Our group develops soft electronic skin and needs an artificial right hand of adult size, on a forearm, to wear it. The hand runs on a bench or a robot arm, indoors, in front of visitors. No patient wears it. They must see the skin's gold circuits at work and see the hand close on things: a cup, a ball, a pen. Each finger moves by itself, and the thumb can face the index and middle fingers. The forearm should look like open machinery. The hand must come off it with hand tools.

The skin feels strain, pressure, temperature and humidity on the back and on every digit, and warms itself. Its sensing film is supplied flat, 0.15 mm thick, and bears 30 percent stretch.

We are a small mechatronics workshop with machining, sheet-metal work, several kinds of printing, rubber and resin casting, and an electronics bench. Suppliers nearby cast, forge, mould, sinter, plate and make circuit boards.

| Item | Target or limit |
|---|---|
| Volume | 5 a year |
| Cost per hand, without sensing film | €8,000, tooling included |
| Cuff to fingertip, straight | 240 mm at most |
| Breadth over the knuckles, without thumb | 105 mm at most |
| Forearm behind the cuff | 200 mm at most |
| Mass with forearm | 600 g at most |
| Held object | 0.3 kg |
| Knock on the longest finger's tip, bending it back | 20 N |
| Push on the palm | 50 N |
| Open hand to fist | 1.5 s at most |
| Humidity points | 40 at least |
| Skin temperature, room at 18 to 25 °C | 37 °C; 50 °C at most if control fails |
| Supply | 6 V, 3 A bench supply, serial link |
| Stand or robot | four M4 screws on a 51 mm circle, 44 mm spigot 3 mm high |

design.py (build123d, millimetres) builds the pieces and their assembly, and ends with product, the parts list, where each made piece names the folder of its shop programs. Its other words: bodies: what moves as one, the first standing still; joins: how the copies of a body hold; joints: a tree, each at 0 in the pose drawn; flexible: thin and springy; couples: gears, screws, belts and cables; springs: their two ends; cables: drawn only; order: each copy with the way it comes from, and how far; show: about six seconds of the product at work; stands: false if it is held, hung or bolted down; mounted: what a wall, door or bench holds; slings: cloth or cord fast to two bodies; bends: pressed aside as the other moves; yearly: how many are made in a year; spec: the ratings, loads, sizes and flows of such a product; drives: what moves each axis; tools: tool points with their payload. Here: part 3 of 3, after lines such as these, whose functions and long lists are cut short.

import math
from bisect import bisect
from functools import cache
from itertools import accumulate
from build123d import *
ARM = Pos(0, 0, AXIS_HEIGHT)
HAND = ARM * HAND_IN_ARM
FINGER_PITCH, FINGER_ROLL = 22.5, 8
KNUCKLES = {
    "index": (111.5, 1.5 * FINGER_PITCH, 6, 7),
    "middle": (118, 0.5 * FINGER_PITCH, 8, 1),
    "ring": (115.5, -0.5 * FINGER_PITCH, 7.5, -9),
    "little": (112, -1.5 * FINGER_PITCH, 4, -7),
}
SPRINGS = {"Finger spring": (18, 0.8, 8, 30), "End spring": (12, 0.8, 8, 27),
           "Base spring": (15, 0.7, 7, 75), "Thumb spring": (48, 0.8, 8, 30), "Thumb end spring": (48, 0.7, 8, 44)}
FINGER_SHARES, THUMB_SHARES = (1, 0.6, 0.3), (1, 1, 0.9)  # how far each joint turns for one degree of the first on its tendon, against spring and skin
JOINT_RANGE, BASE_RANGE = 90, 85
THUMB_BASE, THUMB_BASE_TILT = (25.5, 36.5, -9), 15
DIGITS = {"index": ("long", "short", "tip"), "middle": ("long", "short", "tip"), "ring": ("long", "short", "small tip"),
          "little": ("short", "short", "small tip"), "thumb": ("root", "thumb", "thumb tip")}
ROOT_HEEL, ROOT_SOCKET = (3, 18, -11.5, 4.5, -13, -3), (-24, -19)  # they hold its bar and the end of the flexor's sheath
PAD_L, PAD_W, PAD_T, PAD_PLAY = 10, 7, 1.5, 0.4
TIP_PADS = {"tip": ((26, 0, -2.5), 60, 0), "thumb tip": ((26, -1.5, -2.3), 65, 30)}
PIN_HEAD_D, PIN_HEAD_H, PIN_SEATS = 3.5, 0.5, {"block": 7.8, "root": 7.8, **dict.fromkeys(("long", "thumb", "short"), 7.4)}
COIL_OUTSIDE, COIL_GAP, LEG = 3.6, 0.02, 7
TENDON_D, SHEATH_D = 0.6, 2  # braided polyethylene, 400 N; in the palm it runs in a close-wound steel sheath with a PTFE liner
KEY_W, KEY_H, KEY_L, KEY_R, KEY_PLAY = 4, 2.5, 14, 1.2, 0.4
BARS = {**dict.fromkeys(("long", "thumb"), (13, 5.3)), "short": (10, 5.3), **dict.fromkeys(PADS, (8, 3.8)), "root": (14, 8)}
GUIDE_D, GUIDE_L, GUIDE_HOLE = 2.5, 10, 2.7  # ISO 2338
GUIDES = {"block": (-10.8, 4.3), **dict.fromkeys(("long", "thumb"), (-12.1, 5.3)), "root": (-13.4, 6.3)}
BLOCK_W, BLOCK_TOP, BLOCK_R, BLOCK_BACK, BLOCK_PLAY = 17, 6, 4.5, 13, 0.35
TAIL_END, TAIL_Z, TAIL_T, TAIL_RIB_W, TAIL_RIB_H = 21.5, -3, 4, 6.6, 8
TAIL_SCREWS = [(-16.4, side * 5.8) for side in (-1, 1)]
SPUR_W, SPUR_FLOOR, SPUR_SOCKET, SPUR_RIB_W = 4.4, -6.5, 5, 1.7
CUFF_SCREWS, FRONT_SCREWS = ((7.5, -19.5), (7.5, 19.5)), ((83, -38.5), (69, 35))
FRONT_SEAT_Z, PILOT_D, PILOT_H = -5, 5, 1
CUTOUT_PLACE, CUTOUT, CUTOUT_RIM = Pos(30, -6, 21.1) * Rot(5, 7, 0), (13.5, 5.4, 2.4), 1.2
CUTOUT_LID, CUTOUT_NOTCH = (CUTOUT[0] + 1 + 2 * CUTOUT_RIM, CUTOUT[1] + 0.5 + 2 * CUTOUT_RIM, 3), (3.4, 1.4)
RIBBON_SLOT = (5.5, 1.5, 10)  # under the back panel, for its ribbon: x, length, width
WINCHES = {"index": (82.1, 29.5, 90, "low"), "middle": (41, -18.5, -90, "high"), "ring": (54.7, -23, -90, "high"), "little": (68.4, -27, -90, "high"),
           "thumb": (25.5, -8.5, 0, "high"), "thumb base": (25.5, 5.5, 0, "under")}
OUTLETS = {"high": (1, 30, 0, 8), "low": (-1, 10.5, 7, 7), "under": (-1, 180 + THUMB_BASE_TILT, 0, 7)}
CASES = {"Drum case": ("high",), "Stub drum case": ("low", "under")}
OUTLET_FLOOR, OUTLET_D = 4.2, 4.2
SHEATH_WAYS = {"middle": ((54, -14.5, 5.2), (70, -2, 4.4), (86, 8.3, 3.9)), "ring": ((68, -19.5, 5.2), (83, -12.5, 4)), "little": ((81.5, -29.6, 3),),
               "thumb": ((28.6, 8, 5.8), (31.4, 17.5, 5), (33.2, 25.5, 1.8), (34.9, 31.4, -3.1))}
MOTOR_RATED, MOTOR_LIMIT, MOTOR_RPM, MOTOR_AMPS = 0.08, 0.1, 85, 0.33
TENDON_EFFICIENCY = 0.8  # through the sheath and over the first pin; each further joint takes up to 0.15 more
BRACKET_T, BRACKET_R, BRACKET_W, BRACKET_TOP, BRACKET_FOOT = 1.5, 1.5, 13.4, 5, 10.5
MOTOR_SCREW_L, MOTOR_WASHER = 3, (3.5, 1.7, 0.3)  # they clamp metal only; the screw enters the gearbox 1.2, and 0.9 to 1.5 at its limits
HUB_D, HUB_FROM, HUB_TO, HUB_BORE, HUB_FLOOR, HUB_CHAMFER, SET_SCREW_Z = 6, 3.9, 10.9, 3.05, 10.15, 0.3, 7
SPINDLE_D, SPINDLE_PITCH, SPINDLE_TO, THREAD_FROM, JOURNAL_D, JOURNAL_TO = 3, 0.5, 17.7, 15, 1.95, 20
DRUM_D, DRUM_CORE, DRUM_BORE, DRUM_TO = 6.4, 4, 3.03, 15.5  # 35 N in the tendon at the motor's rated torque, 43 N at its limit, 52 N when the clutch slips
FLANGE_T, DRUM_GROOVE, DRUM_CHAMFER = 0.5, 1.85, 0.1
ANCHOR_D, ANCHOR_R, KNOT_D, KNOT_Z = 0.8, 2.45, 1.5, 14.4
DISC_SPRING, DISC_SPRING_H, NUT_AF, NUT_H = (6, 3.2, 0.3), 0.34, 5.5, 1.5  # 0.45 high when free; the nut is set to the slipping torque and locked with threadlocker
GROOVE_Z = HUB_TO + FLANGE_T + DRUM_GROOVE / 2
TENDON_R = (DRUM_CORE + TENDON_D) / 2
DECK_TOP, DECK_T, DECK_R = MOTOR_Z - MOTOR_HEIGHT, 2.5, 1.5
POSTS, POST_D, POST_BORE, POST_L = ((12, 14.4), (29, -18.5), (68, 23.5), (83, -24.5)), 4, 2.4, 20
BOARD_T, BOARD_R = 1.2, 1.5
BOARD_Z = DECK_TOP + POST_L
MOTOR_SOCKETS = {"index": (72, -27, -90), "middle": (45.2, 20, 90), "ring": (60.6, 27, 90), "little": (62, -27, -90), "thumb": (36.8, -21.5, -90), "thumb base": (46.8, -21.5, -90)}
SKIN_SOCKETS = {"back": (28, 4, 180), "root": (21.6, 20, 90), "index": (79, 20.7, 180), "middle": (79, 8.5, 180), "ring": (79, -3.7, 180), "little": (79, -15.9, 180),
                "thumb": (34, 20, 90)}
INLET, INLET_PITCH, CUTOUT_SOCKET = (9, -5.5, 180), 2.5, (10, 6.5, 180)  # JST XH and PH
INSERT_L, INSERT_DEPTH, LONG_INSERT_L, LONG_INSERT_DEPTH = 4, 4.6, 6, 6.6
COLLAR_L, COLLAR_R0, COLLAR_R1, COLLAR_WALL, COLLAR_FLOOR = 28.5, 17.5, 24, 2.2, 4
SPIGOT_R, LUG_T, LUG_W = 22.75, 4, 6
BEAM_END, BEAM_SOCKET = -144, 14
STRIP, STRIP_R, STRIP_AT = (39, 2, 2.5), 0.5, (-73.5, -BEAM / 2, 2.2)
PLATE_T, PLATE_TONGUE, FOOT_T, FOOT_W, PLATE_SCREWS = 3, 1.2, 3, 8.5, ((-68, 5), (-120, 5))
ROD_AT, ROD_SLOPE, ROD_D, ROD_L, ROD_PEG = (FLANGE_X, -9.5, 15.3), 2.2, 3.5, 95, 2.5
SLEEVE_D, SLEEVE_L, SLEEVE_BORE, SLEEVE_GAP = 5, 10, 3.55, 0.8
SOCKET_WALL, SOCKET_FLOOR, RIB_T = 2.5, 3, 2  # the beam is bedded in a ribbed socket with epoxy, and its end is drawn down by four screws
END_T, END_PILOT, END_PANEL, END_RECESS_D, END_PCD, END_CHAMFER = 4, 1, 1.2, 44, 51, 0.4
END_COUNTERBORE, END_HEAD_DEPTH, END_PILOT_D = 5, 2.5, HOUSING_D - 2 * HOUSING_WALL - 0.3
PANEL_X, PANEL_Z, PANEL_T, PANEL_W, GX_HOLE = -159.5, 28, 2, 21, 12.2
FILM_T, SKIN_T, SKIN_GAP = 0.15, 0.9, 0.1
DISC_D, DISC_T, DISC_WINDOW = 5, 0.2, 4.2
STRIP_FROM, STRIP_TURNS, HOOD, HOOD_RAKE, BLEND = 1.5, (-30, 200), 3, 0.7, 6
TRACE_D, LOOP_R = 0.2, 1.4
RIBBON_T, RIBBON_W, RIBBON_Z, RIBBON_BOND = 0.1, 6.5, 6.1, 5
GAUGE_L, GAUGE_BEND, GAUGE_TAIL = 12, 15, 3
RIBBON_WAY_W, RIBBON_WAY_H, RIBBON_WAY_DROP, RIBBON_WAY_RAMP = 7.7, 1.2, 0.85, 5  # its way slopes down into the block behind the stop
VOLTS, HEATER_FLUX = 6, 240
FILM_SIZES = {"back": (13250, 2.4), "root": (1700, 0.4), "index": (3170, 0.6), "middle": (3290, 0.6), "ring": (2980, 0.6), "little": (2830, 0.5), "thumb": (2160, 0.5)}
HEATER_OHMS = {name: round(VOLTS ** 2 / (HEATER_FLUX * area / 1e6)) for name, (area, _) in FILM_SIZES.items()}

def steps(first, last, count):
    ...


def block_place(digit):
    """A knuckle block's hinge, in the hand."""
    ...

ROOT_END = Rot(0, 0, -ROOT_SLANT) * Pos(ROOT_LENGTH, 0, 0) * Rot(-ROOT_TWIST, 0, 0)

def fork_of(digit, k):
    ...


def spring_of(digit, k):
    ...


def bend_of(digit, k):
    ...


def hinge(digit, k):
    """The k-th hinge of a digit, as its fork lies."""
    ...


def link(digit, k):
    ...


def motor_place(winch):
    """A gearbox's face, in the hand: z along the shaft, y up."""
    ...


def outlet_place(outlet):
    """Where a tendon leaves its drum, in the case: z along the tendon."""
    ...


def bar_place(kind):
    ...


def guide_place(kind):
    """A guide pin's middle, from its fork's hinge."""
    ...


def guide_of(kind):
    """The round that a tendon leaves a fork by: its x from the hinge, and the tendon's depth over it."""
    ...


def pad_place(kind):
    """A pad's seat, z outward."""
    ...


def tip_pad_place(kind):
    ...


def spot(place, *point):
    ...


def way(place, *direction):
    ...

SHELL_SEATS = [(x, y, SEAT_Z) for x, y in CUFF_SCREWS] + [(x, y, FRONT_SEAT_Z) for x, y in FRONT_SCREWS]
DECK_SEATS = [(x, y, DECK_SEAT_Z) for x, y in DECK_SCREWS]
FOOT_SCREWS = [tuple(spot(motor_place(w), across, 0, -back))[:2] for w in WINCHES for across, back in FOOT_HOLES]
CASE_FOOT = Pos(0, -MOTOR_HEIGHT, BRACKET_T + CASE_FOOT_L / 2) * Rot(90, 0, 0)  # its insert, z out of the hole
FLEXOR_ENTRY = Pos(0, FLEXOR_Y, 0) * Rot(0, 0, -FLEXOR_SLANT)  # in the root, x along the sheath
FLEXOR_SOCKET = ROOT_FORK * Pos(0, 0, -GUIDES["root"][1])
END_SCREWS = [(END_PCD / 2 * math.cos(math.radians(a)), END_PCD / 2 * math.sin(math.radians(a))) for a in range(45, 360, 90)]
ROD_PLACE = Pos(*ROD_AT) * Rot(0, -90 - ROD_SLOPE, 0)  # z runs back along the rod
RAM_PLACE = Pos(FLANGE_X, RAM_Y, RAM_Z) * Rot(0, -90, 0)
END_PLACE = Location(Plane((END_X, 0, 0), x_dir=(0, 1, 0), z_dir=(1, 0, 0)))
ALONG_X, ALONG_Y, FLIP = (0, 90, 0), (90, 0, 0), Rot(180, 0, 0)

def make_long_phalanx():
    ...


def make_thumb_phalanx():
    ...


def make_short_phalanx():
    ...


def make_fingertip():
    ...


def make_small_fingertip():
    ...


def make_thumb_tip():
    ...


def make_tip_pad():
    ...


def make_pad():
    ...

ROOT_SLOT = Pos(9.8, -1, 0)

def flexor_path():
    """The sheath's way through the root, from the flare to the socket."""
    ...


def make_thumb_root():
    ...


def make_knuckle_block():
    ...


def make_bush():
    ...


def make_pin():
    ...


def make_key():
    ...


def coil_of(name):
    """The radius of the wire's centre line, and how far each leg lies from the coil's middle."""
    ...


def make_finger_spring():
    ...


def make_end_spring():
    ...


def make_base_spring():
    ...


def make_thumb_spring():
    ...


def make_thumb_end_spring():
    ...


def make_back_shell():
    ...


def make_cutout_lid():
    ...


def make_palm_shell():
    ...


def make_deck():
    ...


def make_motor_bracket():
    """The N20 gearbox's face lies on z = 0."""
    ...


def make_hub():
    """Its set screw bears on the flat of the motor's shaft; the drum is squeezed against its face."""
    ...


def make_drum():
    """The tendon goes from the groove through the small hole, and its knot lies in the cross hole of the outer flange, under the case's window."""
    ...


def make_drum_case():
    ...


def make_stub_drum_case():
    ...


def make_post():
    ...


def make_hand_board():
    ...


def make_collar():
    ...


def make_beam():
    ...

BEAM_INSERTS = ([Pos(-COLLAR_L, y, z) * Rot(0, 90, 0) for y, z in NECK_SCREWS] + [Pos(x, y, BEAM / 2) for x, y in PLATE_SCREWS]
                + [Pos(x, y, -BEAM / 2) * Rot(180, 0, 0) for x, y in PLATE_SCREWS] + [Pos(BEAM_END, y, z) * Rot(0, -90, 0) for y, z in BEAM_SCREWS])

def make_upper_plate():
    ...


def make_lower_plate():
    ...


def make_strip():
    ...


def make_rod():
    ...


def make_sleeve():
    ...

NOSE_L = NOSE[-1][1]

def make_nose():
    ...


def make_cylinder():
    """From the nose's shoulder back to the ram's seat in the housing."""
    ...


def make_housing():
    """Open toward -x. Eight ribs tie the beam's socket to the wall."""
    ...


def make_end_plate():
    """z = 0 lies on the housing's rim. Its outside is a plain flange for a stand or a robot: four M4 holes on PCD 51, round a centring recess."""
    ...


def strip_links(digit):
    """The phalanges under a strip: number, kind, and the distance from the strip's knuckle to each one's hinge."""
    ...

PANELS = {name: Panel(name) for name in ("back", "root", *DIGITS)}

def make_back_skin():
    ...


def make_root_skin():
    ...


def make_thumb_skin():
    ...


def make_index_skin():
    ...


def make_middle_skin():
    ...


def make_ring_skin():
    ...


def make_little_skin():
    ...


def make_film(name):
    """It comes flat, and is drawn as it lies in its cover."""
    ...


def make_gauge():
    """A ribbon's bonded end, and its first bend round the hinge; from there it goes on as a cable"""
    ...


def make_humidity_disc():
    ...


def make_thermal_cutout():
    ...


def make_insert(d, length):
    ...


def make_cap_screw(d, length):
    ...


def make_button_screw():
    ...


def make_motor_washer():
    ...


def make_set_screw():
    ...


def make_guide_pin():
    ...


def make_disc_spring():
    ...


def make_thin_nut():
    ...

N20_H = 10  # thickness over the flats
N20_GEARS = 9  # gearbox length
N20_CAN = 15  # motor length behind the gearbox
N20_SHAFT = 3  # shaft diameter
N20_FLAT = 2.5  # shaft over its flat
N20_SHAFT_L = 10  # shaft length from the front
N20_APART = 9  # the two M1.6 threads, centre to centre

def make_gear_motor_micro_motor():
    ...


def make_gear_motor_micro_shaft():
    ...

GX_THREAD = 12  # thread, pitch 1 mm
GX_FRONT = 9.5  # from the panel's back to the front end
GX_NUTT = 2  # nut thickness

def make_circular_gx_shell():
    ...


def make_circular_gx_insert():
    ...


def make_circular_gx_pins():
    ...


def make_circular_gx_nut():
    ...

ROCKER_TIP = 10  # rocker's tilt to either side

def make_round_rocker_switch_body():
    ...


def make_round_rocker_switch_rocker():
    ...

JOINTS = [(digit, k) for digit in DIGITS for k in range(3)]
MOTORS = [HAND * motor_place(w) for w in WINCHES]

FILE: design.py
MOTOR_SEATS = [m * Pos(side * N20_APART / 2, 0, BRACKET_T) for m in MOTORS for side in (-1, 1)]
CASED = {name: [w for w in WINCHES if WINCHES[w][3] in outlets] for name, outlets in CASES.items()}
CASE_INSERTS = [m * CASE_FOOT for m in MOTORS]
PINCHERS = [digit for digit in DIGITS if DIGITS[digit][2] in TIP_PADS]
# The driven hinge that each moving panel's ribbon crosses, and its gauge there
GAUGED = {**{finger: (finger, 0) for finger in KNUCKLES}, "root": ("thumb", 0), "thumb": ("thumb", 1)}
GAUGES = {name: (f"Bend gauge-{n}", joint) for n, (name, joint) in enumerate(GAUGED.items(), 1)}
GUIDED = [j for j in JOINTS if fork_of(*j) in GUIDES]
TAIL_PLACES = [hinge(digit, 0) * Pos(x, y, TAIL_Z) for digit in DIGITS for x, y in TAIL_SCREWS]
BACK_INSERTS = [HAND * Pos(x, y, LUG_T / 2) * FLIP for x, y in CUFF_SCREWS] + [HAND * Pos(x, y, PILOT_H) * FLIP for x, y in FRONT_SCREWS]
END_INSERTS = [ARM * END_PLACE * Pos(u, v, END_PILOT) * FLIP for u, v in END_SCREWS]
ARM_INSERTS = [ARM * at for at in BEAM_INSERTS]
NECK_INSERTS, PLATE_INSERTS, HOUSING_INSERTS = ARM_INSERTS[:3], ARM_INSERTS[3:7], ARM_INSERTS[7:]
FOREARM_SCREWS = [at * Pos(0, 0, held) for inserts, held in ((PLATE_INSERTS, FOOT_T), (HOUSING_INSERTS, SOCKET_FLOOR), (END_INSERTS, END_PILOT + END_T - END_HEAD_DEPTH))
                  for at in inserts]
CONNECTOR, SWITCH = ARM * FLIP * Pos(PANEL_X, 0, PANEL_Z - PANEL_T), ARM * Pos(PANEL_X, 0, PANEL_Z)
DISCS = [(name, panel.body(s), panel.place * at) for name, panel in PANELS.items() for (s, _), at in zip(panel.discs, panel.seats())]


def places_of(kind):
    return [link(digit, k) for digit, k in JOINTS if DIGITS[digit][k] == kind]


def copies(piece, places):
    return [place * piece for place in places]


if __name__ == "__main__":
    assembly = Compound(children=[
        ARM * make_beam(),  # Beam-1
        ARM * make_upper_plate(),  # Upper plate-1
        ARM * make_lower_plate(),  # Lower plate-1
        ARM * Pos(*STRIP_AT) * make_strip(),  # Gold strip-1
        ARM * ROD_PLACE * Pos(0, 0, -ROD_PEG) * make_rod(),  # Rod-1
        ARM * ROD_PLACE * Pos(0, 0, SLEEVE_GAP) * make_sleeve(),  # Rod sleeve-1
        ARM * RAM_PLACE * make_nose(),  # Cylinder nose-1
        ARM * RAM_PLACE * Pos(0, 0, NOSE_L) * make_cylinder(),  # Cylinder-1
        ARM * make_housing(),  # Housing-1
        ARM * END_PLACE * make_end_plate(),  # End plate-1
        CONNECTOR * make_circular_gx_shell(),  # Connector shell-1
        CONNECTOR * make_circular_gx_insert(),  # Connector insert-1
        CONNECTOR * make_circular_gx_pins(),  # Connector pins-1
        CONNECTOR * make_circular_gx_nut(),  # Connector nut-1
        SWITCH * make_round_rocker_switch_body(),  # Switch body-1
        SWITCH * make_round_rocker_switch_rocker(),  # Switch rocker-1
        ARM * make_collar(),  # Collar-1
        HAND * make_palm_shell(),  # Palm shell-1
        HAND * make_back_shell(),  # Back shell-1
        HAND * CUTOUT_PLACE * make_thermal_cutout(),  # Thermal cutout-1
        HAND * CUTOUT_PLACE * Pos(0, 0, -CUTOUT[2] - CUTOUT_LID[2]) * make_cutout_lid(),  # Cutout lid-1
        HAND * Pos(0, 0, DECK_TOP - DECK_T) * make_deck(),  # Motor deck-1
        *copies(make_motor_bracket(), MOTORS),  # Motor bracket
        *copies(make_gear_motor_micro_motor(), MOTORS),  # Gearmotor
        *copies(make_gear_motor_micro_shaft(), MOTORS),  # Gearmotor shaft
        *copies(make_hub(), MOTORS),  # Clutch hub
        *copies(make_set_screw(), [m * Pos(0, N20_FLAT - N20_SHAFT / 2 + 2, SET_SCREW_Z) * Rot(-90, 0, 0) for m in MOTORS]),  # Set screw
        *copies(make_drum(), MOTORS),  # Drum
        *copies(make_disc_spring(), [m * Pos(0, 0, DRUM_TO) for m in MOTORS]),  # Disc spring
        *copies(make_thin_nut(), [m * Pos(0, 0, DRUM_TO + DISC_SPRING_H) for m in MOTORS]),  # Clutch nut
        *copies(make_drum_case(), [HAND * motor_place(w) for w in CASED["Drum case"]]),  # Drum case
        *copies(make_stub_drum_case(), [HAND * motor_place(w) for w in CASED["Stub drum case"]]),  # Stub drum case
        *copies(make_button_screw(), [at * Pos(0, 0, DECK_T) for at in CASE_INSERTS]),  # Case screw
        *copies(make_motor_washer(), MOTOR_SEATS),  # Motor washer
        *copies(make_cap_screw(1.6, MOTOR_SCREW_L), [at * Pos(0, 0, MOTOR_WASHER[2]) for at in MOTOR_SEATS]),  # Motor screw
        *copies(make_cap_screw(2, 4), [HAND * Pos(x, y, DECK_TOP + BRACKET_T) for x, y in FOOT_SCREWS]),  # Bracket screw
        *copies(make_cap_screw(2.5, 5), [HAND * Pos(*at) * FLIP for at in DECK_SEATS]),  # Deck screw
        *copies(make_post(), [HAND * Pos(x, y, DECK_TOP) for x, y in POSTS]),  # Board post
        HAND * Pos(0, 0, BOARD_Z) * make_hand_board(),  # Hand board-1
        *copies(make_cap_screw(2, 25), [HAND * Pos(x, y, BOARD_Z + BOARD_T) for x, y in POSTS]),  # Board screw
        *copies(make_knuckle_block(), [hinge(digit, 0) for digit in DIGITS]),  # Knuckle block
        *copies(make_insert(2.5, LONG_INSERT_L), TAIL_PLACES),  # Long insert
        *copies(make_cap_screw(2.5, 10), [at * Pos(0, 0, TAIL_T) for at in TAIL_PLACES]),  # Block screw
        *copies(make_long_phalanx(), places_of("long")),  # Long phalanx
        *copies(make_thumb_phalanx(), places_of("thumb")),  # Thumb phalanx
        *copies(make_short_phalanx(), places_of("short")),  # Short phalanx
        *copies(make_fingertip(), places_of("tip")),  # Fingertip
        *copies(make_small_fingertip(), places_of("small tip")),  # Small fingertip
        *copies(make_thumb_tip(), places_of("thumb tip")),  # Thumb tip

        *copies(make_thumb_root(), places_of("root")),  # Thumb root
        *copies(make_pin(), [hinge(*j) * Pos(0, PIN_SEATS[fork_of(*j)], 0) * Rot(*ALONG_Y) for j in JOINTS]),  # Hinge pin
        *copies(make_bush(), [link(*j) * Rot(*ALONG_Y) for j in JOINTS]),  # Bush
        *copies(make_key(), [link(digit, k) * bar_place(DIGITS[digit][k]) for digit, k in JOINTS]),  # Tendon bar
        *copies(make_guide_pin(), [hinge(*j) * guide_place(fork_of(*j)) * Pos(0, GUIDE_L / 2, 0) * Rot(*ALONG_Y) for j in GUIDED]),  # Guide pin
        *copies(make_pad(), [link(digit, 2) * pad_place(DIGITS[digit][2]) for digit in DIGITS]),  # Finger pad
        *copies(make_tip_pad(), [link(digit, 2) * tip_pad_place(DIGITS[digit][2]) for digit in PINCHERS]),  # Tip pad
        *copies(make_finger_spring(), [hinge(*j) for j in JOINTS if spring_of(*j) == "Finger spring"]),  # Finger spring
        *copies(make_end_spring(), [hinge(*j) for j in JOINTS if spring_of(*j) == "End spring"]),  # End spring
        hinge("thumb", 0) * make_base_spring(),  # Base spring-1
        hinge("thumb", 1) * make_thumb_spring(),  # Thumb spring-1
        hinge("thumb", 2) * make_thumb_end_spring(),  # Thumb end spring-1
        *copies(make_insert(2.5, INSERT_L), ARM_INSERTS + END_INSERTS + BACK_INSERTS + CASE_INSERTS),  # Insert
        *copies(make_cap_screw(2.5, 6), FOREARM_SCREWS),  # Forearm screw
        *copies(make_cap_screw(2.5, 8), [at * Pos(0, 0, COLLAR_FLOOR) for at in NECK_INSERTS]),  # Flange screw
        *copies(make_cap_screw(2.5, 10), [HAND * Pos(*at) * FLIP for at in SHELL_SEATS]),  # Shell screw
        PANELS["back"].place * make_back_skin(),  # Back skin-1
        PANELS["root"].place * make_root_skin(),  # Root skin-1
        PANELS["index"].place * make_index_skin(),  # Index skin-1
        PANELS["middle"].place * make_middle_skin(),  # Middle skin-1
        PANELS["ring"].place * make_ring_skin(),  # Ring skin-1
        PANELS["little"].place * make_little_skin(),  # Little skin-1
        PANELS["thumb"].place * make_thumb_skin(),  # Thumb skin-1
        PANELS["back"].place * make_film("back"),  # Back film-1
        PANELS["root"].place * make_film("root"),  # Root film-1
        PANELS["index"].place * make_film("index"),  # Index film-1
        PANELS["middle"].place * make_film("middle"),  # Middle film-1
        PANELS["ring"].place * make_film("ring"),  # Ring film-1
        PANELS["little"].place * make_film("little"),  # Little film-1
        PANELS["thumb"].place * make_film("thumb"),  # Thumb film-1
        *copies(make_gauge(), [link(*j) for j in GAUGED.values()]),  # Bend gauge
        *copies(make_humidity_disc(), [place for _, _, place in DISCS]),  # Humidity disc
    ])


# ---------------------------------------------------------------- names, bodies and joints

PIECE_OF = {"long": "Long phalanx", "thumb": "Thumb phalanx", "short": "Short phalanx", "tip": "Fingertip", "small tip": "Small fingertip", "thumb tip": "Thumb tip",
            "root": "Thumb root"}


def xyz(vector, digits=3):
    return [round(v, digits) for v in vector]


def numbered(piece, first, last):
    return [f"{piece}-{n}" for n in range(first, last + 1)]


def part_at(piece, digit, k):
    return f"{piece}-{JOINTS.index((digit, k)) + 1}"


def phalanx_at(digit, k):
    """The k-th phalanx of a digit; -1 is its knuckle block."""
    if k < 0:
        return f"Knuckle block-{list(DIGITS).index(digit) + 1}"
    same = [(d, i) for d, i in JOINTS if DIGITS[d][i] == DIGITS[digit][k]]
    return f"{PIECE_OF[DIGITS[digit][k]]}-{same.index((digit, k)) + 1}"


def spring_at(digit, k):
    same = [j for j in JOINTS if spring_of(*j) == spring_of(digit, k)]
    return f"{spring_of(digit, k)}-{same.index((digit, k)) + 1}"


def body_at(digit, k):
    return f"{digit} {k + 1}" if k >= 0 else "palm"


def joint_at(digit, k):
    return f"{digit} " + (("base", "knuckle", "end joint") if digit == "thumb" else ("knuckle", "middle joint", "end joint"))[k]


def layers_of(name):
    return [f"{name.capitalize()} {layer}-1" for layer in ("film", "skin")]


def guide_at(digit, k):
    return [f"Guide pin-{GUIDED.index((digit, k)) + 1}"] if (digit, k) in GUIDED else []


def pad_of(digit):
    return f"Finger pad-{list(DIGITS).index(digit) + 1}"


def tip_pad_of(digit):
    return [f"Tip pad-{PINCHERS.index(digit) + 1}"] if digit in PINCHERS else []


def case_of(winch):
    return next(f"{name}-{winches.index(winch) + 1}" for name, winches in CASED.items() if winch in winches)


def discs_where(test):
    return [f"Humidity disc-{n}" for n, (panel, body, _) in enumerate(DISCS, 1) if test(panel, body)]


def carried(digit, k):
    """All that moves with one phalanx."""
    body = body_at(digit, k)
    end = [part_at("Hinge pin", digit, k + 1), spring_at(digit, k + 1), *guide_at(digit, k + 1)] if k < 2 else [pad_of(digit), *tip_pad_of(digit)]
    skins = [layer for name, panel in PANELS.items() if panel.body(STRIP_FROM) == body for layer in (*layers_of(name), GAUGES[name][0])]
    return [phalanx_at(digit, k), part_at("Bush", digit, k), part_at("Tendon bar", digit, k), *end, *skins, *discs_where(lambda _, b: b == body)]


def range_of(digit, k):
    return BASE_RANGE if DIGITS[digit][k] == "root" else JOINT_RANGE


def share_of(digit, k):
    return (THUMB_SHARES if digit == "thumb" else FINGER_SHARES)[k]


def lever(digit, k, angle):
    """The tendon's distance from a hinge, where it spans from the fork's round to the tongue's bar: it grows from about 5 to 10 as the joint shuts."""
    r, (x0, depth0), (x1, depth1) = KEY_R + TENDON_D / 2, guide_of(fork_of(digit, k)), BARS[DIGITS[digit][k]]
    a, b = Vector(x0, 0, -depth0 - r), spot(Rot(0, angle, 0), x1 - KEY_W / 2 + KEY_R, 0, -depth1 - r)
    return a.cross(b).length / (b - a).length - r


def drum_turn(digit, k):
    """The drum's mean degrees for one degree of a joint."""
    levers = [lever(digit, k, angle) for angle in steps(0, share_of(digit, k) * range_of(digit, k), 9)]
    return sum(levers) / len(levers) / TENDON_R


def leg_tip(digit, k, side):
    r, half = coil_of(spring_of(digit, k))
    return xyz(spot(hinge(digit, k) * Rot(0, bend_of(digit, k) * (side > 0), 0), side * LEG, side * half, r))


# Each winch: its digit and the joints that its tendon bends; the drum's degrees for one degree of the first of them;
# and that joint's torque over the motor's, where it is least: with the joint straight
TENDONS = {**{finger: (finger, (0, 1, 2)) for finger in KNUCKLES}, "thumb": ("thumb", (1, 2)), "thumb base": ("thumb", (0,))}
RATIOS = {winch: sum(share_of(digit, k) * drum_turn(digit, k) for k in joints) for winch, (digit, joints) in TENDONS.items()}
LEVERAGE = {winch: lever(digit, joints[0], 0) / TENDON_R * TENDON_EFFICIENCY for winch, (digit, joints) in TENDONS.items()}


# ---------------------------------------------------------------- cables

def through(body, place, point, direction=None):
    return [body, xyz(spot(place, *point), 2), *([xyz(way(place, *direction).normalized(), 2)] if direction else [])]


BACKWARD, FORWARD = (-1, 0, 0), (1, 0, 0)


def sheath_way(winch):
    """From the drum's case to the spur of the knuckle block. The thumb flexor's goes on across the base's axis, so that its pull does not turn the base."""
    digit, outlet = TENDONS[winch][0], WINCHES[winch][3]
    socket, start = hinge(digit, 0) * Pos(-TAIL_END, 0, -GUIDES["block"][1]), HAND * motor_place(winch) * outlet_place(outlet)
    points = [through("palm", start, (0, 0, OUTLET_FLOOR), (0, 0, 1))]
    if winch not in SHEATH_WAYS:
        return points + [through("palm", socket, (SPUR_SOCKET, 0, 0))]
    points += [through("palm", start, (0, 0, OUTLETS[outlet][3]), (0, 0, 1)), *[through("palm", HAND, at) for at in SHEATH_WAYS[winch]]]
    if winch != "thumb":
        return points + [through("palm", socket, (x, 0, 0), FORWARD) for x in (1, SPUR_SOCKET)]
    root = link(digit, 0)
    points += [through("thumb 1", root * FLEXOR_ENTRY, (0, 0, 0)), *[through("thumb 1", root, flexor_path() @ t, flexor_path() % t) for t in steps(0, 1, 3)]]
    return points + [through("thumb 1", root * FLEXOR_SOCKET, (ROOT_SOCKET[1], 0, 0), FORWARD)]


def tendon(winch):
    """From its knot in the drum, round the groove, through its sheath, and over pins and bars to the last bar."""
    (digit, joints), (side, rise, *_), motor = TENDONS[winch], OUTLETS[WINCHES[winch][3]], HAND * motor_place(winch)
    wrap = (720 if digit == "thumb" else 360) - rise
    points = [through(f"{winch} winch", motor, (0, ANCHOR_R, z)) for z in (KNOT_Z, GROOVE_Z + DRUM_GROOVE / 2)]
    for turn in steps(wrap, 0, round(wrap / 45))[1:]:
        points.append(through("palm", motor * Rot(0, 0, side * (rise + turn)), (0, TENDON_R, GROOVE_Z + TENDON_D * min(turn / 360, 1) * 0.9), (side, 0, 0)))
    points += sheath_way(winch)
    for k in joints:
        (x, depth), (guide_x, guide_depth), half = BARS[DIGITS[digit][k]], guide_of(fork_of(digit, k)), KEY_W / 2 - KEY_R
        points.append(through(body_at(digit, k - 1), hinge(digit, k), (guide_x + 0.3, 0, -guide_depth)))
        points.append(through(body_at(digit, k), link(digit, k), (x - half - 0.3, 0, -depth)))
    reach, drop = (KEY_W + TENDON_D) / 2, KEY_H + TENDON_D
    knot = [through(body_at(digit, k), link(digit, k), (x + dx, 0, -depth - dz)) for dx, dz in ((half + 0.3, 0), (reach, drop / 2), (half + 0.3, drop), (-half - 0.3, drop), (-reach, drop / 2))]
    return {"d": TENDON_D, "finish": "white plastic", "through": points + knot}


def lead(d, finish, *points):
    return {"d": d, "finish": finish, "through": [through("palm", *p) for p in points]}


def mouth(socket, height, aside=0, depth=0):
    x, y, facing = socket
    return HAND * Pos(x, y, BOARD_Z + BOARD_T) * Rot(0, 0, facing), (-depth, aside, height), BACKWARD


def motor_lead(winch, across, direction, *between):
    """Six cores, from the top edge of the encoder's board to the hand board."""
    start = (HAND * motor_place(winch), (across, N20_H / 2 + 0.6, -N20_GEARS - N20_CAN - 2.5), direction)
    return lead(1.4, "black rubber", start, *[(HAND, at) for at in between], mouth(MOTOR_SOCKETS[winch], 1.5))


def supply_lead(n, finish, start, y, z):
    """One core from the housing through the beam to the inlet's plug, with slack in the collar."""
    aside = (n - 1.5) * INLET_PITCH
    return lead(1.3, finish, start, *[(ARM, (x, y, z), FORWARD) for x in (BEAM_END - SOCKET_FLOOR - 3, BEAM_END, -COLLAR_L + COLLAR_FLOOR)],
                (HAND, (-17, 1.5 - aside, 10)), (HAND, (-6, -2 - aside, 14.5)), mouth(INLET, 3, aside), mouth(INLET, 3, aside, 6))


def ribbon(name):
    """A panel's own flat lead, cut with the dog-legs that it needs, from its film by way of its gauge to its socket. A loop that rolls in the palm takes up a joint's 10 mm of travel."""
    panel, (x, y, _), z = PANELS[name], SKIN_SOCKETS[name], BOARD_Z + BOARD_T
    over, edge = RIBBON_Z + RIBBON_T / 2, panel.stations[0] + 0.7
    points = [through(panel.body(edge), panel.place, panel.point(edge, 60 if name == "root" else 90, 0))]
    if name == "back":  # it has no gauge; its slack lets the back shell be lifted far enough to reach the socket
        points += [through("palm", HAND, at) for at in ((RIBBON_SLOT[0] - 0.5, 0, 25.7), (RIBBON_SLOT[0] + 0.5, 0, 22), (14, y, 17.5), (48, y, 17), (52, y, 15), (48, y, 13.5),
                                                        (x - 3, y, z + 4), (x - 4.5, y, z + 2))]
    else:
        digit, k = GAUGES[name][1]
        if name == "root":  # its film begins beside the seat
            points += [through("thumb 1", link(digit, k), at) for at in ((LEG, -2.5, 8.8), (RIBBON_BOND, 0, over))]
        points += [through(body_at(digit, k), link(digit, k) * Rot(0, -bend, 0), (-back, 0, over), BACKWARD) for bend, back in ((0, 0), (GAUGE_BEND, GAUGE_TAIL))]
        backs = (RIBBON_WAY_RAMP / 2 if name == "thumb" else RIBBON_WAY_RAMP + 1, BLOCK_BACK)
        points += [through(body_at(digit, k - 1), hinge(digit, k), (-back, 0, over), BACKWARD) for back in backs]
        if name == "thumb":  # a bow in the root's hollow takes the travel of the thumb's knuckle; it is then bonded on the root's ribbon, and crosses the base with it
            root, upper = link(digit, 0), over + 2 * RIBBON_T
            points += [through("thumb 1", root * ROOT_END, at) for at in ((-19, -1, 2.5), (-27, -2, -3), (-36, -1, 0))]
            points += [through("thumb 1", root * ROOT_SLOT, (0, 0, 3), (0, 0, 1)), *[through("thumb 1", root, (at, 0, upper), BACKWARD) for at in (LEG + 1.5, 0)]]
            points += [through("palm", hinge(digit, 0), (at, 0, upper), BACKWARD) for at in (-1, -BLOCK_BACK)]
        if digit == "thumb":
            loop = ((THUMB_BASE[0], 18, 2.4), (THUMB_BASE[0], 15, 5), (THUMB_BASE[0], 17.5, 7.4), ((THUMB_BASE[0] + x) / 2, y + 1, 7.4), (x, y + 2.6, 8.8))
        else:
            points.append(through("palm", hinge(digit, 0), (-TAIL_END - 2, 0, over), BACKWARD))
            loop = ((x + 3, (y + spot(block_place(digit), -TAIL_END, 0, over).Y) / 2, z + 4), (x - 3, y, z + 5), (x - 8, y, z + 5.8), (x - 10.2, y, z + 3.6), (x - 8, y, z + 1.4))
        points += [through("palm", HAND, at) for at in loop]
    return {"d": RIBBON_T, "finish": AMBER, "through": [*points, through("palm", *mouth(SKIN_SOCKETS[name], 0.9))]}


def serpentine(panel, turn, first, last):
    """One lane of the gold mesh: horseshoe loops of 240 degrees."""
    count = round(abs(last - first) / (LOOP_R * math.sqrt(3)))
    forward, points = math.copysign(1, last - first), []
    for k, s in enumerate(steps(first, last, 2 * count)):
        side = (1, 1, -1, -1)[k % 4]
        per_degree = panel.slopes(s, turn, 0)[1].length
        at = turn + k % 2 * side * 1.5 * LOOP_R / per_degree
        along, across = (v.normalized() for v in panel.slopes(s, at, 0))
        heading = along * forward if k % 2 else across * side * math.sqrt(3) / 2 - along * forward / 2
        points.append(through(panel.body(s), panel.place, panel.point(s, at, FILM_T), heading if 0 < k < 2 * count else None))
    return points


def mesh(name):
    """What shows of a film's gold tracks, from its ribbon up and down the lanes, from disc to disc, and back to the ribbon."""
    panel = PANELS[name]
    edge, lanes = panel.stations[0] + 0.7, [serpentine(panel, turn, *(span[::-1] if n % 2 else span)) for n, (turn, *span) in enumerate(panel.lanes)]
    low, high = panel.edges(edge)
    ends = [[through(panel.body(edge), panel.place, panel.point(edge, turn, FILM_T)) for turn in steps(*turns, 8)]
            for turns in ((86, max(panel.lanes[0][0], low + 5)), (min(panel.lanes[-1][0], high - 5), 94))]
    discs, tracks, inside = [(body, spot(at, 0, 0, -DISC_T / 2)) for on, body, at in DISCS if on == name], [[]], None

    def rim(disc, point):
        return [disc[0], xyz(disc[1] + (Vector(point[1]) - disc[1]).normalized() * DISC_D / 2, 2)]

    for point in [*ends[0], *[point for lane in lanes for point in lane], *ends[1]]:
        disc = next((disc for disc in discs if (Vector(point[1]) - disc[1]).length < DISC_D / 2 + 0.3), None)
        if disc and not inside:
            tracks[-1].append(rim(disc, tracks[-1][-1]))
        if inside and not disc:
            tracks.append([rim(inside, point)])
        if not disc:
            tracks[-1].append(point)
        inside = disc
    return [{"d": TRACE_D, "finish": "gold", "through": track} for track in tracks if len(track) > 3]


# ---------------------------------------------------------------- order of assembly

def put(names, place=None, direction=(0, 0, 1), travel=30):
    names = [names] if isinstance(names, str) else names
    return {"put": names, **({"from": xyz(way(place, *direction)), "travel": travel} if place else {})}


def winch_steps(n):
    """The motor's screws get their last turn through the case, once its bearing has brought the shaft into line."""
    at, sideways = MOTORS[n - 1], lambda length: [xyz(way(MOTORS[n - 1], 0, 0, length)), xyz(way(HAND, 0, 0, 30))]
    clutch = [put(f"Clutch hub-{n}"), *[put(f"{piece}-{n}", at) for piece in ("Drum", "Disc spring", "Clutch nut")]]
    case = [put(case_of(list(WINCHES)[n - 1])), put(CASE_INSERT_NAMES[n - 1], CASE_INSERTS[n - 1])]
    return [put(f"Motor bracket-{n}", HAND), put(numbered("Bracket screw", 2 * n - 1, 2 * n), HAND),
            {"put": [f"Gearmotor-{n}", f"Gearmotor shaft-{n}"], "path": sideways(-N20_SHAFT_L - 1)},
            *[put(numbered(piece, 2 * n - 1, 2 * n), at) for piece in ("Motor washer", "Motor screw")],
            {"group": f"clutch {n}", "steps": clutch}, put(f"@clutch {n}", at, travel=12), put(f"Set screw-{n}", HAND),
            {"group": f"case {n}", "steps": case}, put(f"@case {n}", at, travel=22), put(f"Case screw-{n}", CASE_INSERTS[n - 1])]


def digit_steps(digit):
    """The spring's free leg is hooked under the fork's ramp, which winds it under the roof as the tongue comes in from the front and the palm's side."""
    def guide(k):
        if k < 3:
            return [put(pin, hinge(digit, k), (0, 1, 0)) for pin in guide_at(digit, k)]
        tip, kind = link(digit, 2), DIGITS[digit][2]
        return [put(pad_of(digit), tip * pad_place(kind)), *[put(pad, tip * tip_pad_place(kind)) for pad in tip_pad_of(digit)]]

    order = [put(phalanx_at(digit, -1)), *guide(0)]
    for k in range(3):
        at, name = link(digit, k), f"{body_at(digit, k)} tongue"
        tongue = [put(phalanx_at(digit, k)), put(part_at("Tendon bar", digit, k), at, (0, 1 if DIGITS[digit][k] == "root" else -1, 0)), *guide(k + 1),
                  put(spring_at(digit, k), at, (-1, 0, 0)), put(part_at("Bush", digit, k), at, (0, 1, 0))]
        order += [{"group": name, "steps": tongue}, put(f"@{name}", hinge(digit, k) * Rot(0, 20, 0), (1, 0, 0)), put(part_at("Hinge pin", digit, k), at, (0, 1, 0))]
    n = 2 * list(DIGITS).index(digit)
    return [{"group": digit, "steps": order}, put(f"@{digit}", hinge(digit, 0), travel=60), put(numbered("Block screw", n + 1, n + 2), hinge(digit, 0))]


def skin_steps(name):
    panel, (film, cover) = PANELS[name], layers_of(name)
    discs = [put(f"Humidity disc-{n}", place, travel=8) for n, (on, _, place) in enumerate(DISCS, 1) if on == name]
    over = panel.place if name in ("back", "root") else panel.place * Rot(0, bend_of(name, 2) / 2, 0)
    gauge = [put(copy, hinge(*j), FORWARD if name == "thumb" else (0, 0, 1)) for on, (copy, j) in GAUGES.items() if on == name]
    return [*gauge, {"group": f"{name} skin", "steps": [put(film), *discs, put(cover, over, travel=70)]}, put(f"@{name} skin", over, travel=70)]


CASE_INSERT_NAMES = numbered("Insert", 20, 25)
DECK_STEPS = [put("Motor deck-1"), *[step for n in (5, 6, 2, 3, 4, 1) for step in winch_steps(n)]]
PALM_STEPS = [put("Palm shell-1"), *[put(f"Long insert-{n}", at) for n, at in enumerate(TAIL_PLACES, 1)],
              {"group": "deck", "steps": DECK_STEPS}, put("@deck", HAND, travel=50), put(numbered("Deck screw", 1, 3), HAND, (0, 0, -1)),
              *[step for digit in DIGITS for step in digit_steps(digit)],
              put(numbered("Board post", 1, len(POSTS)), HAND), put("Hand board-1", HAND), put(numbered("Board screw", 1, len(POSTS)), HAND),
              *[step for name in (*DIGITS, "root") for step in skin_steps(name)]]
BACK_STEPS = [put("Back shell-1"), put(numbered("Insert", 16, 19), HAND, (0, 0, -1)), *[put(copy, HAND * CUTOUT_PLACE, (0, 0, -1)) for copy in ("Thermal cutout-1", "Cutout lid-1")],
              *skin_steps("back")]
ORDER = [put("Beam-1"), *[put(f"Insert-{n}", at) for n, at in enumerate(ARM_INSERTS, 1)], put("Gold strip-1", ARM, (0, -1, 0)),
         put("Upper plate-1", ARM), put(numbered("Forearm screw", 1, 2), ARM), put("Lower plate-1", ARM, (0, 0, -1)), put(numbered("Forearm screw", 3, 4), ARM, (0, 0, -1)),
         {"group": "rod", "steps": [put("Rod-1"), put("Rod sleeve-1", ROD_PLACE, (0, 0, -1))]},
         {"put": ["@rod"], "path": [xyz(way(ROD_PLACE, 0, 0, 9)), [0, -40, 0]]},
         {"put": ["Cylinder nose-1"], "path": [[-5, 0, 0], [0, -30, 0]]}, {"put": ["Cylinder-1"], "path": [[-6, 0, 0], [0, -30, 0]]},
         {"group": "housing", "steps": [put("Housing-1"), put(numbered("Insert", 12, 15), ARM, BACKWARD)]}, put("@housing", ARM, BACKWARD),
         put(numbered("Forearm screw", 5, 8), ARM, BACKWARD, 60),
         {"put": ["Connector shell-1", "Connector insert-1", "Connector pins-1"], "path": [[0, 0, 22], [-40, 0, 0]]}, put("Connector nut-1", CONNECTOR),
         put(["Switch body-1", "Switch rocker-1"], SWITCH),
         put("Collar-1", ARM, FORWARD), put(numbered("Flange screw", 1, 3), ARM, FORWARD, 50),
         put("End plate-1", ARM, BACKWARD), put(numbered("Forearm screw", 9, 12), ARM, BACKWARD),
         {"group": "palm", "steps": PALM_STEPS}, put("@palm", ARM, FORWARD, 40),
         {"group": "back", "steps": BACK_STEPS}, put("@back", HAND * Rot(-FINGER_ROLL, 0, 0), travel=60), put(numbered("Shell screw", 1, 4), HAND, (0, 0, -1), 40)]


# ---------------------------------------------------------------- the product

def made(folder, material, finish, **more):
    return {"folder": folder, "material": material, "finish": finish, **more}


def tapped(d, pitch, places, depth):
    return [{"male": False, "d": d, "pitch": pitch, "from": list(at), "to": [at[0], at[1], at[2] - depth]} for at in places]


def grasp(fingers, thumb, base):
    return {**{joint_at(finger, 0): angle for finger, angle in zip(KNUCKLES, fingers)}, "thumb knuckle": thumb, "thumb base": base}


def film_of(name):
    lead = "pads for its ribbon" if name in GAUGES else "a polyimide ribbon for a 0.5 mm FPC socket"
    return {"bought": f"thin-film sensor sheet for the {name} panel, {FILM_T} silicone: silicon ribbons for strain, pressure and temperature, a gold warming track "
                      f"of {HEATER_OHMS[name]} ohm for 37 C, the humidity discs' tracks, and {lead}", "material": "silicone", "finish": "clear", "grams": FILM_SIZES[name][1]}


DARK, BLACK, GOLD, AMBER = "#2b2421 plastic", "#1f232b plastic", "#c2a063 paint", "#c8872b plastic"
GEARMOTOR = "micro metal gear motor N20, high-power winding with carbon brushes, 380:1, 6 V, 85 rpm, 0.1 N m at 0.4 A, encoder"
GX12, ROCKER = "GX aviation connector, 12 mm panel socket, 4 pins, 125 V, 5 A", "round rocker switch, hole 15, on-off, 3 A 250 V"

product = {
    "name": "Prosthetic hand with sensor skin",
    "yearly": 5,  # a laboratory demonstrator
    "pieces": {
        "Beam": made("beam", "PA12", BLACK),
        "Upper plate": made("upper_plate", "PA12", GOLD),
        "Lower plate": made("lower_plate", "PA12", GOLD),
        "Gold strip": made("strip", "brass C360", "brass"),
        "Rod": made("rod", "aluminium 6061-T6", "black anodised aluminium"),
        "Rod sleeve": made("sleeve", "free-cutting steel 11SMnPb30", "blackened steel"),
        "Cylinder nose": made("nose", "aluminium 6061-T6", GOLD),
        "Cylinder": made("cylinder", "PA12", "#303944 plastic"),
        "Housing": made("housing", "PA12", BLACK),
        "End plate": made("end_plate", "aluminium 6061-T6", "aluminium"),
        "Collar": made("collar", "PA12", GOLD),
        "Palm shell": made("palm_shell", "PA12", DARK),
        "Back shell": made("back_shell", "PA12", DARK),
        "Motor deck": made("deck", "aluminium 6061-T6", "aluminium"),
        "Motor bracket": made("motor_bracket", "aluminium 5052-H32", "aluminium"),
        "Clutch hub": made("hub", "aluminium 7075-T6", "aluminium", threads=[{"male": True, "d": SPINDLE_D, "pitch": SPINDLE_PITCH, "from": [0, 0, SPINDLE_TO], "to": [0, 0, THREAD_FROM]}]),
        "Drum": made("drum", "brass C360", "brass"),
        "Drum case": made("drum_case", "PA12", DARK),
        "Stub drum case": made("stub_drum_case", "PA12", DARK),
        "Cutout lid": made("cutout_lid", "foam", "black foam"),
        "Board post": made("post", "aluminium 6061-T6", "aluminium"),
        "Hand board": made("hand_board", "FR4", "green plastic"),
        "Knuckle block": made("knuckle_block", "PA12", DARK),
        **{piece: made(piece.lower().replace(" ", "_"), "PA12", DARK) for piece in PIECE_OF.values()},
        "Hinge pin": made("pin", "stainless steel 420", "steel"),
        "Bush": made("bush", "acetal (POM)", "black plastic"),
        "Tendon bar": made("key", "brass C360", "brass"),
        "Finger pad": made("pad", "rubber NBR", "black rubber"),
        "Tip pad": made("tip_pad", "rubber NBR", "black rubber"),
        **{piece: made(piece.lower().replace(" ", "_"), "spring steel", "steel", flexible=True) for piece in SPRINGS},
        **{f"{name.capitalize()} skin": made(f"{name}_skin", "silicone", "clear") for name in PANELS},
        **{f"{name.capitalize()} film": film_of(name) for name in PANELS},
        "Bend gauge": {"bought": f"end of a polyimide flat cable {RIBBON_W} x {RIBBON_T}, 12 rolled copper tracks at 0.5 mm, with a printed bend gauge {GAUGE_L} long under a black coverlay",
                       "material": "polyimide", "finish": DARK, "grams": 0.01, "flexible": True},
        "Humidity disc": {"bought": "thin-film capacitive humidity sensor, gold spirals in polyimide, 5 mm", "material": "polyimide", "finish": "#b88e68 plastic", "grams": 0.01},
        "Thermal cutout": {"bought": "miniature bimetal thermal cut-out, opens at 45 C within 3 K, 2 A", "material": "PBT", "finish": "white plastic", "grams": 0.6},
        "Gearmotor": {"bought": GEARMOTOR, "material": "steel", "finish": "zinc steel", "grams": 10.5,
                      "threads": tapped(1.6, 0.35, [(side * N20_APART / 2, 0, 0) for side in (-1, 1)], 1.5)},
        "Gearmotor shaft": {"bought": GEARMOTOR, "material": "steel", "finish": "steel", "grams": 1.5},
        "Connector shell": {"bought": GX12, "material": "zinc alloy, nickel plated", "finish": "nickel", "grams": 5.2,
                            "threads": [{"male": True, "d": GX_THREAD, "pitch": 1, "from": [0, 0, 0], "to": [0, 0, GX_FRONT]}]},
        "Connector insert": {"bought": GX12, "material": "phenolic", "finish": "black plastic", "grams": 0.6},
        "Connector pins": {"bought": GX12, "material": "brass, silver plated", "finish": "brass", "grams": 0.4},
        "Connector nut": {"bought": GX12, "material": "brass, nickel plated", "finish": "nickel", "grams": 1, "threads": tapped(GX_THREAD, 1, [(0, 0, PANEL_T + GX_NUTT)], GX_NUTT)},
        "Switch body": {"bought": ROCKER, "material": "pa6", "finish": "black plastic", "grams": 2.5},
        "Switch rocker": {"bought": ROCKER, "material": "pc", "finish": "black plastic", "grams": 0.6},
        "Disc spring": {"bought": "disc spring 6 x 3.2 x 0.3, 0.45 high when free, 120 N at 0.34", "material": "spring steel", "finish": "blackened steel", "grams": 0.05},
        "Clutch nut": {"bought": "ISO4035 M3"},
        "Guide pin": {"bought": "ISO2338 2.5x10"},
        "Set screw": {"bought": "ISO4026 M2x2"},
        "Motor screw": {"bought": f"ISO4762 M1.6x{MOTOR_SCREW_L}"},
        "Motor washer": {"bought": "small washer ISO 7092 for M1.6, 1.7 x 3.5 x 0.3", "material": "steel", "finish": "zinc steel", "grams": 0.02},
        "Case screw": {"bought": "ISO7380 M2.5x6"},
        "Bracket screw": {"bought": "ISO4762 M2x4"},
        "Block screw": {"bought": "ISO4762 M2.5x10"},
        "Board screw": {"bought": "ISO4762 M2x25"},
        "Deck screw": {"bought": "ISO4762 M2.5x5"},
        "Forearm screw": {"bought": "ISO4762 M2.5x6"},
        "Flange screw": {"bought": "ISO4762 M2.5x8"},
        "Shell screw": {"bought": "ISO4762 M2.5x10"},
        "Long insert": {"bought": "INSERT M2.5x6"},
        "Insert": {"bought": "INSERT M2.5x4"},
    },
    "bodies": {
        "palm": ["Palm shell-1"],
        **{body_at(*j): carried(*j) for j in JOINTS},
        **{f"{w} winch": [f"{piece}-{n}" for piece in ("Gearmotor shaft", "Clutch hub", "Set screw", "Drum", "Disc spring", "Clutch nut")] for n, w in enumerate(WINCHES, 1)},
        "rocker": ["Switch rocker-1"],
    },
    "joins": [
        *[[part_at("Hinge pin", digit, k), phalanx_at(digit, k - 1), "press"] for digit, k in JOINTS],
        *[[part_at("Bush", *j), phalanx_at(*j), "press"] for j in JOINTS],
        *[[part_at("Tendon bar", *j), phalanx_at(*j), "glue"] for j in JOINTS],
        *[[pin, phalanx_at(digit, k - 1), "glue"] for digit, k in JOINTS for pin in guide_at(digit, k)],
        *[[pad, phalanx_at(digit, 2), "glue"] for digit in DIGITS for pad in (pad_of(digit), *tip_pad_of(digit))],
        # The inserts are knurled and melted in with a hot tip
        *[[insert, "Palm shell-1", "press"] for insert in numbered("Long insert", 1, 10)],
        *[[insert, piece, "press"] for piece, first, last in (("Beam-1", 1, 11), ("Housing-1", 12, 15), ("Back shell-1", 16, 19)) for insert in numbered("Insert", first, last)],
        *[[insert, case_of(w), "press"] for insert, w in zip(CASE_INSERT_NAMES, WINCHES)],
        ["Gold strip-1", "Beam-1", "glue"], ["Rod sleeve-1", "Rod-1", "glue"], ["Rod-1", "Beam-1", "glue"], ["Cylinder nose-1", "Beam-1", "glue"], ["Cylinder-1", "Cylinder nose-1", "glue"],
        ["Thermal cutout-1", "Back shell-1", "glue"], ["Cutout lid-1", "Back shell-1", "glue"], ["Switch body-1", "Housing-1", "snap"], ["Beam-1", "Housing-1", "glue"],
        ["Connector insert-1", "Connector shell-1", "press"], ["Connector pins-1", "Connector insert-1", "press"],  # the socket comes so from its maker
        # A film is plasma-bonded into its cover, with the discs under the cover's lips; the discs are then stuck to their islands
        *[[*layers_of(name), "glue"] for name in PANELS],
        *[[disc, layers_of(name)[1], "snap"] for name, panel in PANELS.items() for disc in discs_where(lambda on, body: on == name and body == panel.body(STRIP_FROM))],
        *[[disc, phalanx_at(*j), "glue"] for j in JOINTS for disc in discs_where(lambda _, body: body == body_at(*j))],
        *[[disc, "Back shell-1", "glue"] for disc in discs_where(lambda on, _: on == "back")],
        # A digit's film is laminated to the lands with RTV silicone over a primer, on its further phalanges as on the first
        *[[layers_of(digit)[0], phalanx_at(*GAUGED[digit]), "glue"] for digit in DIGITS],
        # A gauge is glued to its seat, which takes the ribbon's pull; conductive bonding film connects it to the film's gold pads
        *[[gauge, phalanx_at(*j), "glue"] for gauge, j in GAUGES.values()],
    ],
    "joints": [
        *[{"name": joint_at(digit, k), "type": "hinge", "on": body_at(digit, k - 1), "moves": body_at(digit, k), "at": xyz(hinge(digit, k).position), "axis": xyz(way(hinge(digit, k), 0, 1, 0), 6),
           "range": [-bend_of(digit, k), range_of(digit, k) - bend_of(digit, k)]} for digit, k in JOINTS],
        *[{"name": f"{w} winch", "type": "hinge", "on": "palm", "moves": f"{w} winch", "at": xyz(at.position), "axis": xyz(way(at, 0, 0, OUTLETS[WINCHES[w][3]][0]), 6)}
          for w, at in zip(WINCHES, MOTORS)],
        {"name": "power switch", "type": "hinge", "on": "palm", "moves": "rocker", "at": xyz(SWITCH.position), "axis": xyz(way(SWITCH, -1, 0, 0)), "range": [0, 2 * ROCKER_TIP]},
    ],
    "couples": [
        # The winch drives and the joint follows; the tendon only pulls, and its lever grows as a joint shuts. These are mean ratios
        *[{"follows": f"{w} winch", "drive": joint_at(digit, joints[0]), "ratio": round(RATIOS[w], 2), "cable": True} for w, (digit, joints) in TENDONS.items()],
        # No link ties a digit's joints together: the springs share the tendon's travel until a phalanx meets something. The shares are means
        *[{"follows": joint_at(digit, k), "drive": joint_at(digit, joints[0]), "ratio": share_of(digit, k), "cable": True} for digit, joints in TENDONS.values() for k in joints[1:]],
    ],
    # Torques are those at the one joint named, in the shutting direction; they double as it shuts, and its spring, which takes 0.013 to 0.053 N m of them, opens it
    "drives": [{"joint": joint_at(digit, joints[0]), "by": [f"Gearmotor-{n}", f"Gearmotor shaft-{n}"], "rated": round(MOTOR_RATED * LEVERAGE[w], 3), "peak": round(MOTOR_LIMIT * LEVERAGE[w], 2),
                "speed": round(6 * MOTOR_RPM / RATIOS[w]), "brake": False}
               for n, (w, (digit, joints)) in enumerate(TENDONS.items(), 1)],
    "tools": [{"on": "Palm shell-1", "at": xyz(spot(HAND, 108, 5, -46)), "payload_kg": 0.3},
              *[{"on": pad_of(digit), "at": xyz(spot(link(digit, 2) * pad_place(DIGITS[digit][2]), 0, 0, PAD_T)), "payload_kg": 0.06} for digit in DIGITS]],
    "springs": [{"copy": spring_at(digit, k), "from": [body_at(digit, k - 1), leg_tip(digit, k, -1)], "to": [body_at(digit, k), leg_tip(digit, k, 1)]} for digit, k in JOINTS],
    # A finger's strip is bonded to the lands of each of its phalanges and stretches over the joints; it is no stop
    "slings": [[layer, body_at(digit, strip_links(digit)[0][0]), body_at(digit, 2)] for digit in DIGITS for layer in layers_of(digit)],
    # A phalanx that shuts presses the skin's loose hems aside, a pinch folds the tips' hoods, and a fork bends its gauge straight
    "bends": [*[[layer, copy] for finger in KNUCKLES for layer in layers_of(finger) for copy in carried(finger, 1) if "spring" not in copy],
              *[[layer, copy] for layer in layers_of("back") for copy in (*carried("little", 0)[:3:2], phalanx_at("little", 1))],
              *[[layer, copy] for layer in layers_of("thumb") for finger in PINCHERS[:-1] for copy in (phalanx_at(finger, 2), *tip_pad_of(finger))],
              *[[gauge, phalanx_at(digit, k - 1)] for gauge, (digit, k) in GAUGES.values()]],
    "stands": False,
    "mounted": ["End plate-1"],
    "spec": {"grams": 450, "volts": VOLTS, "watts": 18,
             "loads": [{"on": phalanx_at("middle", 2), "newtons": 20, "way": xyz(way(link("middle", 2), 0, 0, 1)), "at": xyz(spot(link("middle", 2), 22, 0, -8))},
                       {"on": "Palm shell-1", "newtons": 50, "way": xyz(way(HAND, 0, 0, 1)), "at": xyz(spot(HAND, 85, 0, -19))}]},
    "show": [
        {"move": grasp([-bend_of("index", 0)] * 4, -bend_of("thumb", 1), -bend_of("thumb", 0)), "seconds": 1},  # open
        {"move": grasp([20, 10, 0, -5], -25, 60), "seconds": 0.9},  # the thumb swings in
        {"move": grasp([37, 15, 5, -5], -12, 60), "seconds": 0.6},  # pinch a coin
        {"move": grasp([33, 36, 10, 0], -16, 68), "seconds": 0.6},  # three fingers on a pen
        {"move": grasp([-10] * 4, -42, 68), "seconds": 1},  # reach
        {"move": grasp([16, 24, 30, 34], -32, 68), "seconds": 0.9},  # hold a ball
        {"move": grasp([16, 24, 30, 34], -32, -10), "seconds": 0.9},
        {"move": grasp([60] * 4, 5, -10), "seconds": 0.9},  # fist
        {"move": grasp([0] * 4, 0, 0), "seconds": 1.1},
    ],

    # The straight stubs of the index and the thumb's base, cut 0.5 short, are put into their cases before the digits go in, and the blocks' slots come down over them.
    # Before the hand board goes on, the long sheaths are pushed home, and tendons are threaded and knotted through the cases' windows.
    # A draw thread is laid through the bare root, and pulls the thumb's ribbon through it later.
    # The supply's four cores go through the beam before the end plate closes the housing, and are latched into their plug in the collar.
    # Each panel is plugged in as it goes on; the inlet, the back panel and the cut-out just before the back shell closes
    "order": ORDER,
    # Rails. 6 V, 3 A from a bench supply: connector pin 1, power switch, inlet plug and fuse on the hand board, and back by pin 2; pins 3 and 4 are the serial pair.
    #   The switch cuts motors and heaters together.
    #   6 V, 2 A with six motors running at their rated torque, 2.4 A at their limit, 0.25 A holding: six DRV8837, each with a shunt that the controller reads at every pulse.
    #   6 V, 1.2 A for the seven heaters at full duty; they pause while the motors draw over 1.5 A. Thermal cut-out, main MOSFET, each panel's ribbon, and a MOSFET for each panel,
    #     whose own temperature sensors hold it at 37 C, at three quarters duty in a room of 22 C. At 41 C on any panel the controller stops the hand, and the main MOSFET opens.
    #   3.3 V, 0.1 A from a regulator: controller, encoders, sensor front end.
    # Each gearmotor has one bridge and one six-core lead, which also carries its encoder. There are no brakes.
    # Home: the gauge on each of the six driven hinges gives its angle at once, at power-on and after a clutch slips; the encoder counts on from there.
    #   A winch stops paying out when its gauge shows the open stop or no longer follows. Each gauge lies between a row of its own and the converter's fourth input.
    # Sensors: a decoder drives eight rows, which all ribbons share; four multiplexers pick one panel's columns. The strain, pressure and temperature columns,
    #   with a diode at each ribbon, go to a converter: 8 sites of each on the back and 5 on every other panel. The humidity columns, three on the back
    #   and one on every other panel, go to a capacitance converter, so that each disc is read alone.
    "cables": [
        *[tendon(w) for w in WINCHES],
        *[{"d": SHEATH_D, "finish": "steel", "through": sheath_way(w)} for w in WINCHES],
        motor_lead("middle", 2, (0, 0, -1), (44.5, 27, 6.5)),
        motor_lead("ring", 3, (0, 0, -1), (59, 27, 4), (60.6, 32, 7.5)),
        motor_lead("little", -4, (0, 1, 1), (63.5, 2, 6.7), (63.3, -4, 6.9), (62.5, -24, 6.9), (62, -32, 8.5)),
        motor_lead("index", 4, (0, 1, -1), (76, -15, 6.9), (72.5, -26, 6.9), (72, -32, 8.8)),
        motor_lead("thumb", -2, (0, 1, 2), (5, -11.5, 4), (12, -13, 4.5), (30, -13.5, 5), (36, -22, 5.5), (36.8, -26, 8.2)),
        motor_lead("thumb base", -4, (0, 1, 2), (5, -5, 4), (22, -10, 4.2), (36, -11, 6.9), (45.5, -22, 6.9), (46.8, -27.5, 8.5)),
        lead(1.3, "red rubber", (CONNECTOR, (-1.9, 1.9, -10), (0, 0, -1)), (ARM, (PANEL_X - 6, -3, -3), (0, 0, 1)), (SWITCH, (0, -3.5, -19), (0, 0, 1))),
        supply_lead(0, "red rubber", (SWITCH, (0, 3.5, -19), (0, 0, -1)), 1, 1),
        *[supply_lead(n, finish, (CONNECTOR, (*pin, -10), (0, 0, -1)), *lane)
          for n, (finish, pin, lane) in enumerate((("black rubber", (1.9, -1.9), (1, -1)), ("green rubber", (-1.9, -1.9), (-1, 1)), ("white rubber", (1.9, 1.9), (-1, -1))), 1)],
        # The cut-out's leads have slack for lifting the back shell, and a plug of their own
        *[lead(0.8, "white rubber", (HAND * CUTOUT_PLACE, (-CUTOUT[0] / 2, side, -1.7), BACKWARD), (HAND, (18, side - 4, 20.5)), (HAND, (18 + side, 6, 20)), (HAND, (26, 9.5 + side, 17.8)),
               (HAND, (38, 11 + side, 16)), (HAND, (38, 13 + side, 14)), (HAND, (8, 8 + side, 17.5)), (HAND, (4.5, 6.5 + side, 14.5)), mouth(CUTOUT_SOCKET, 2.5, -side)) for side in (-1, 1)],
        *[ribbon(name) for name in PANELS],
        *[track for name in PANELS for track in mesh(name)],
    ],
}
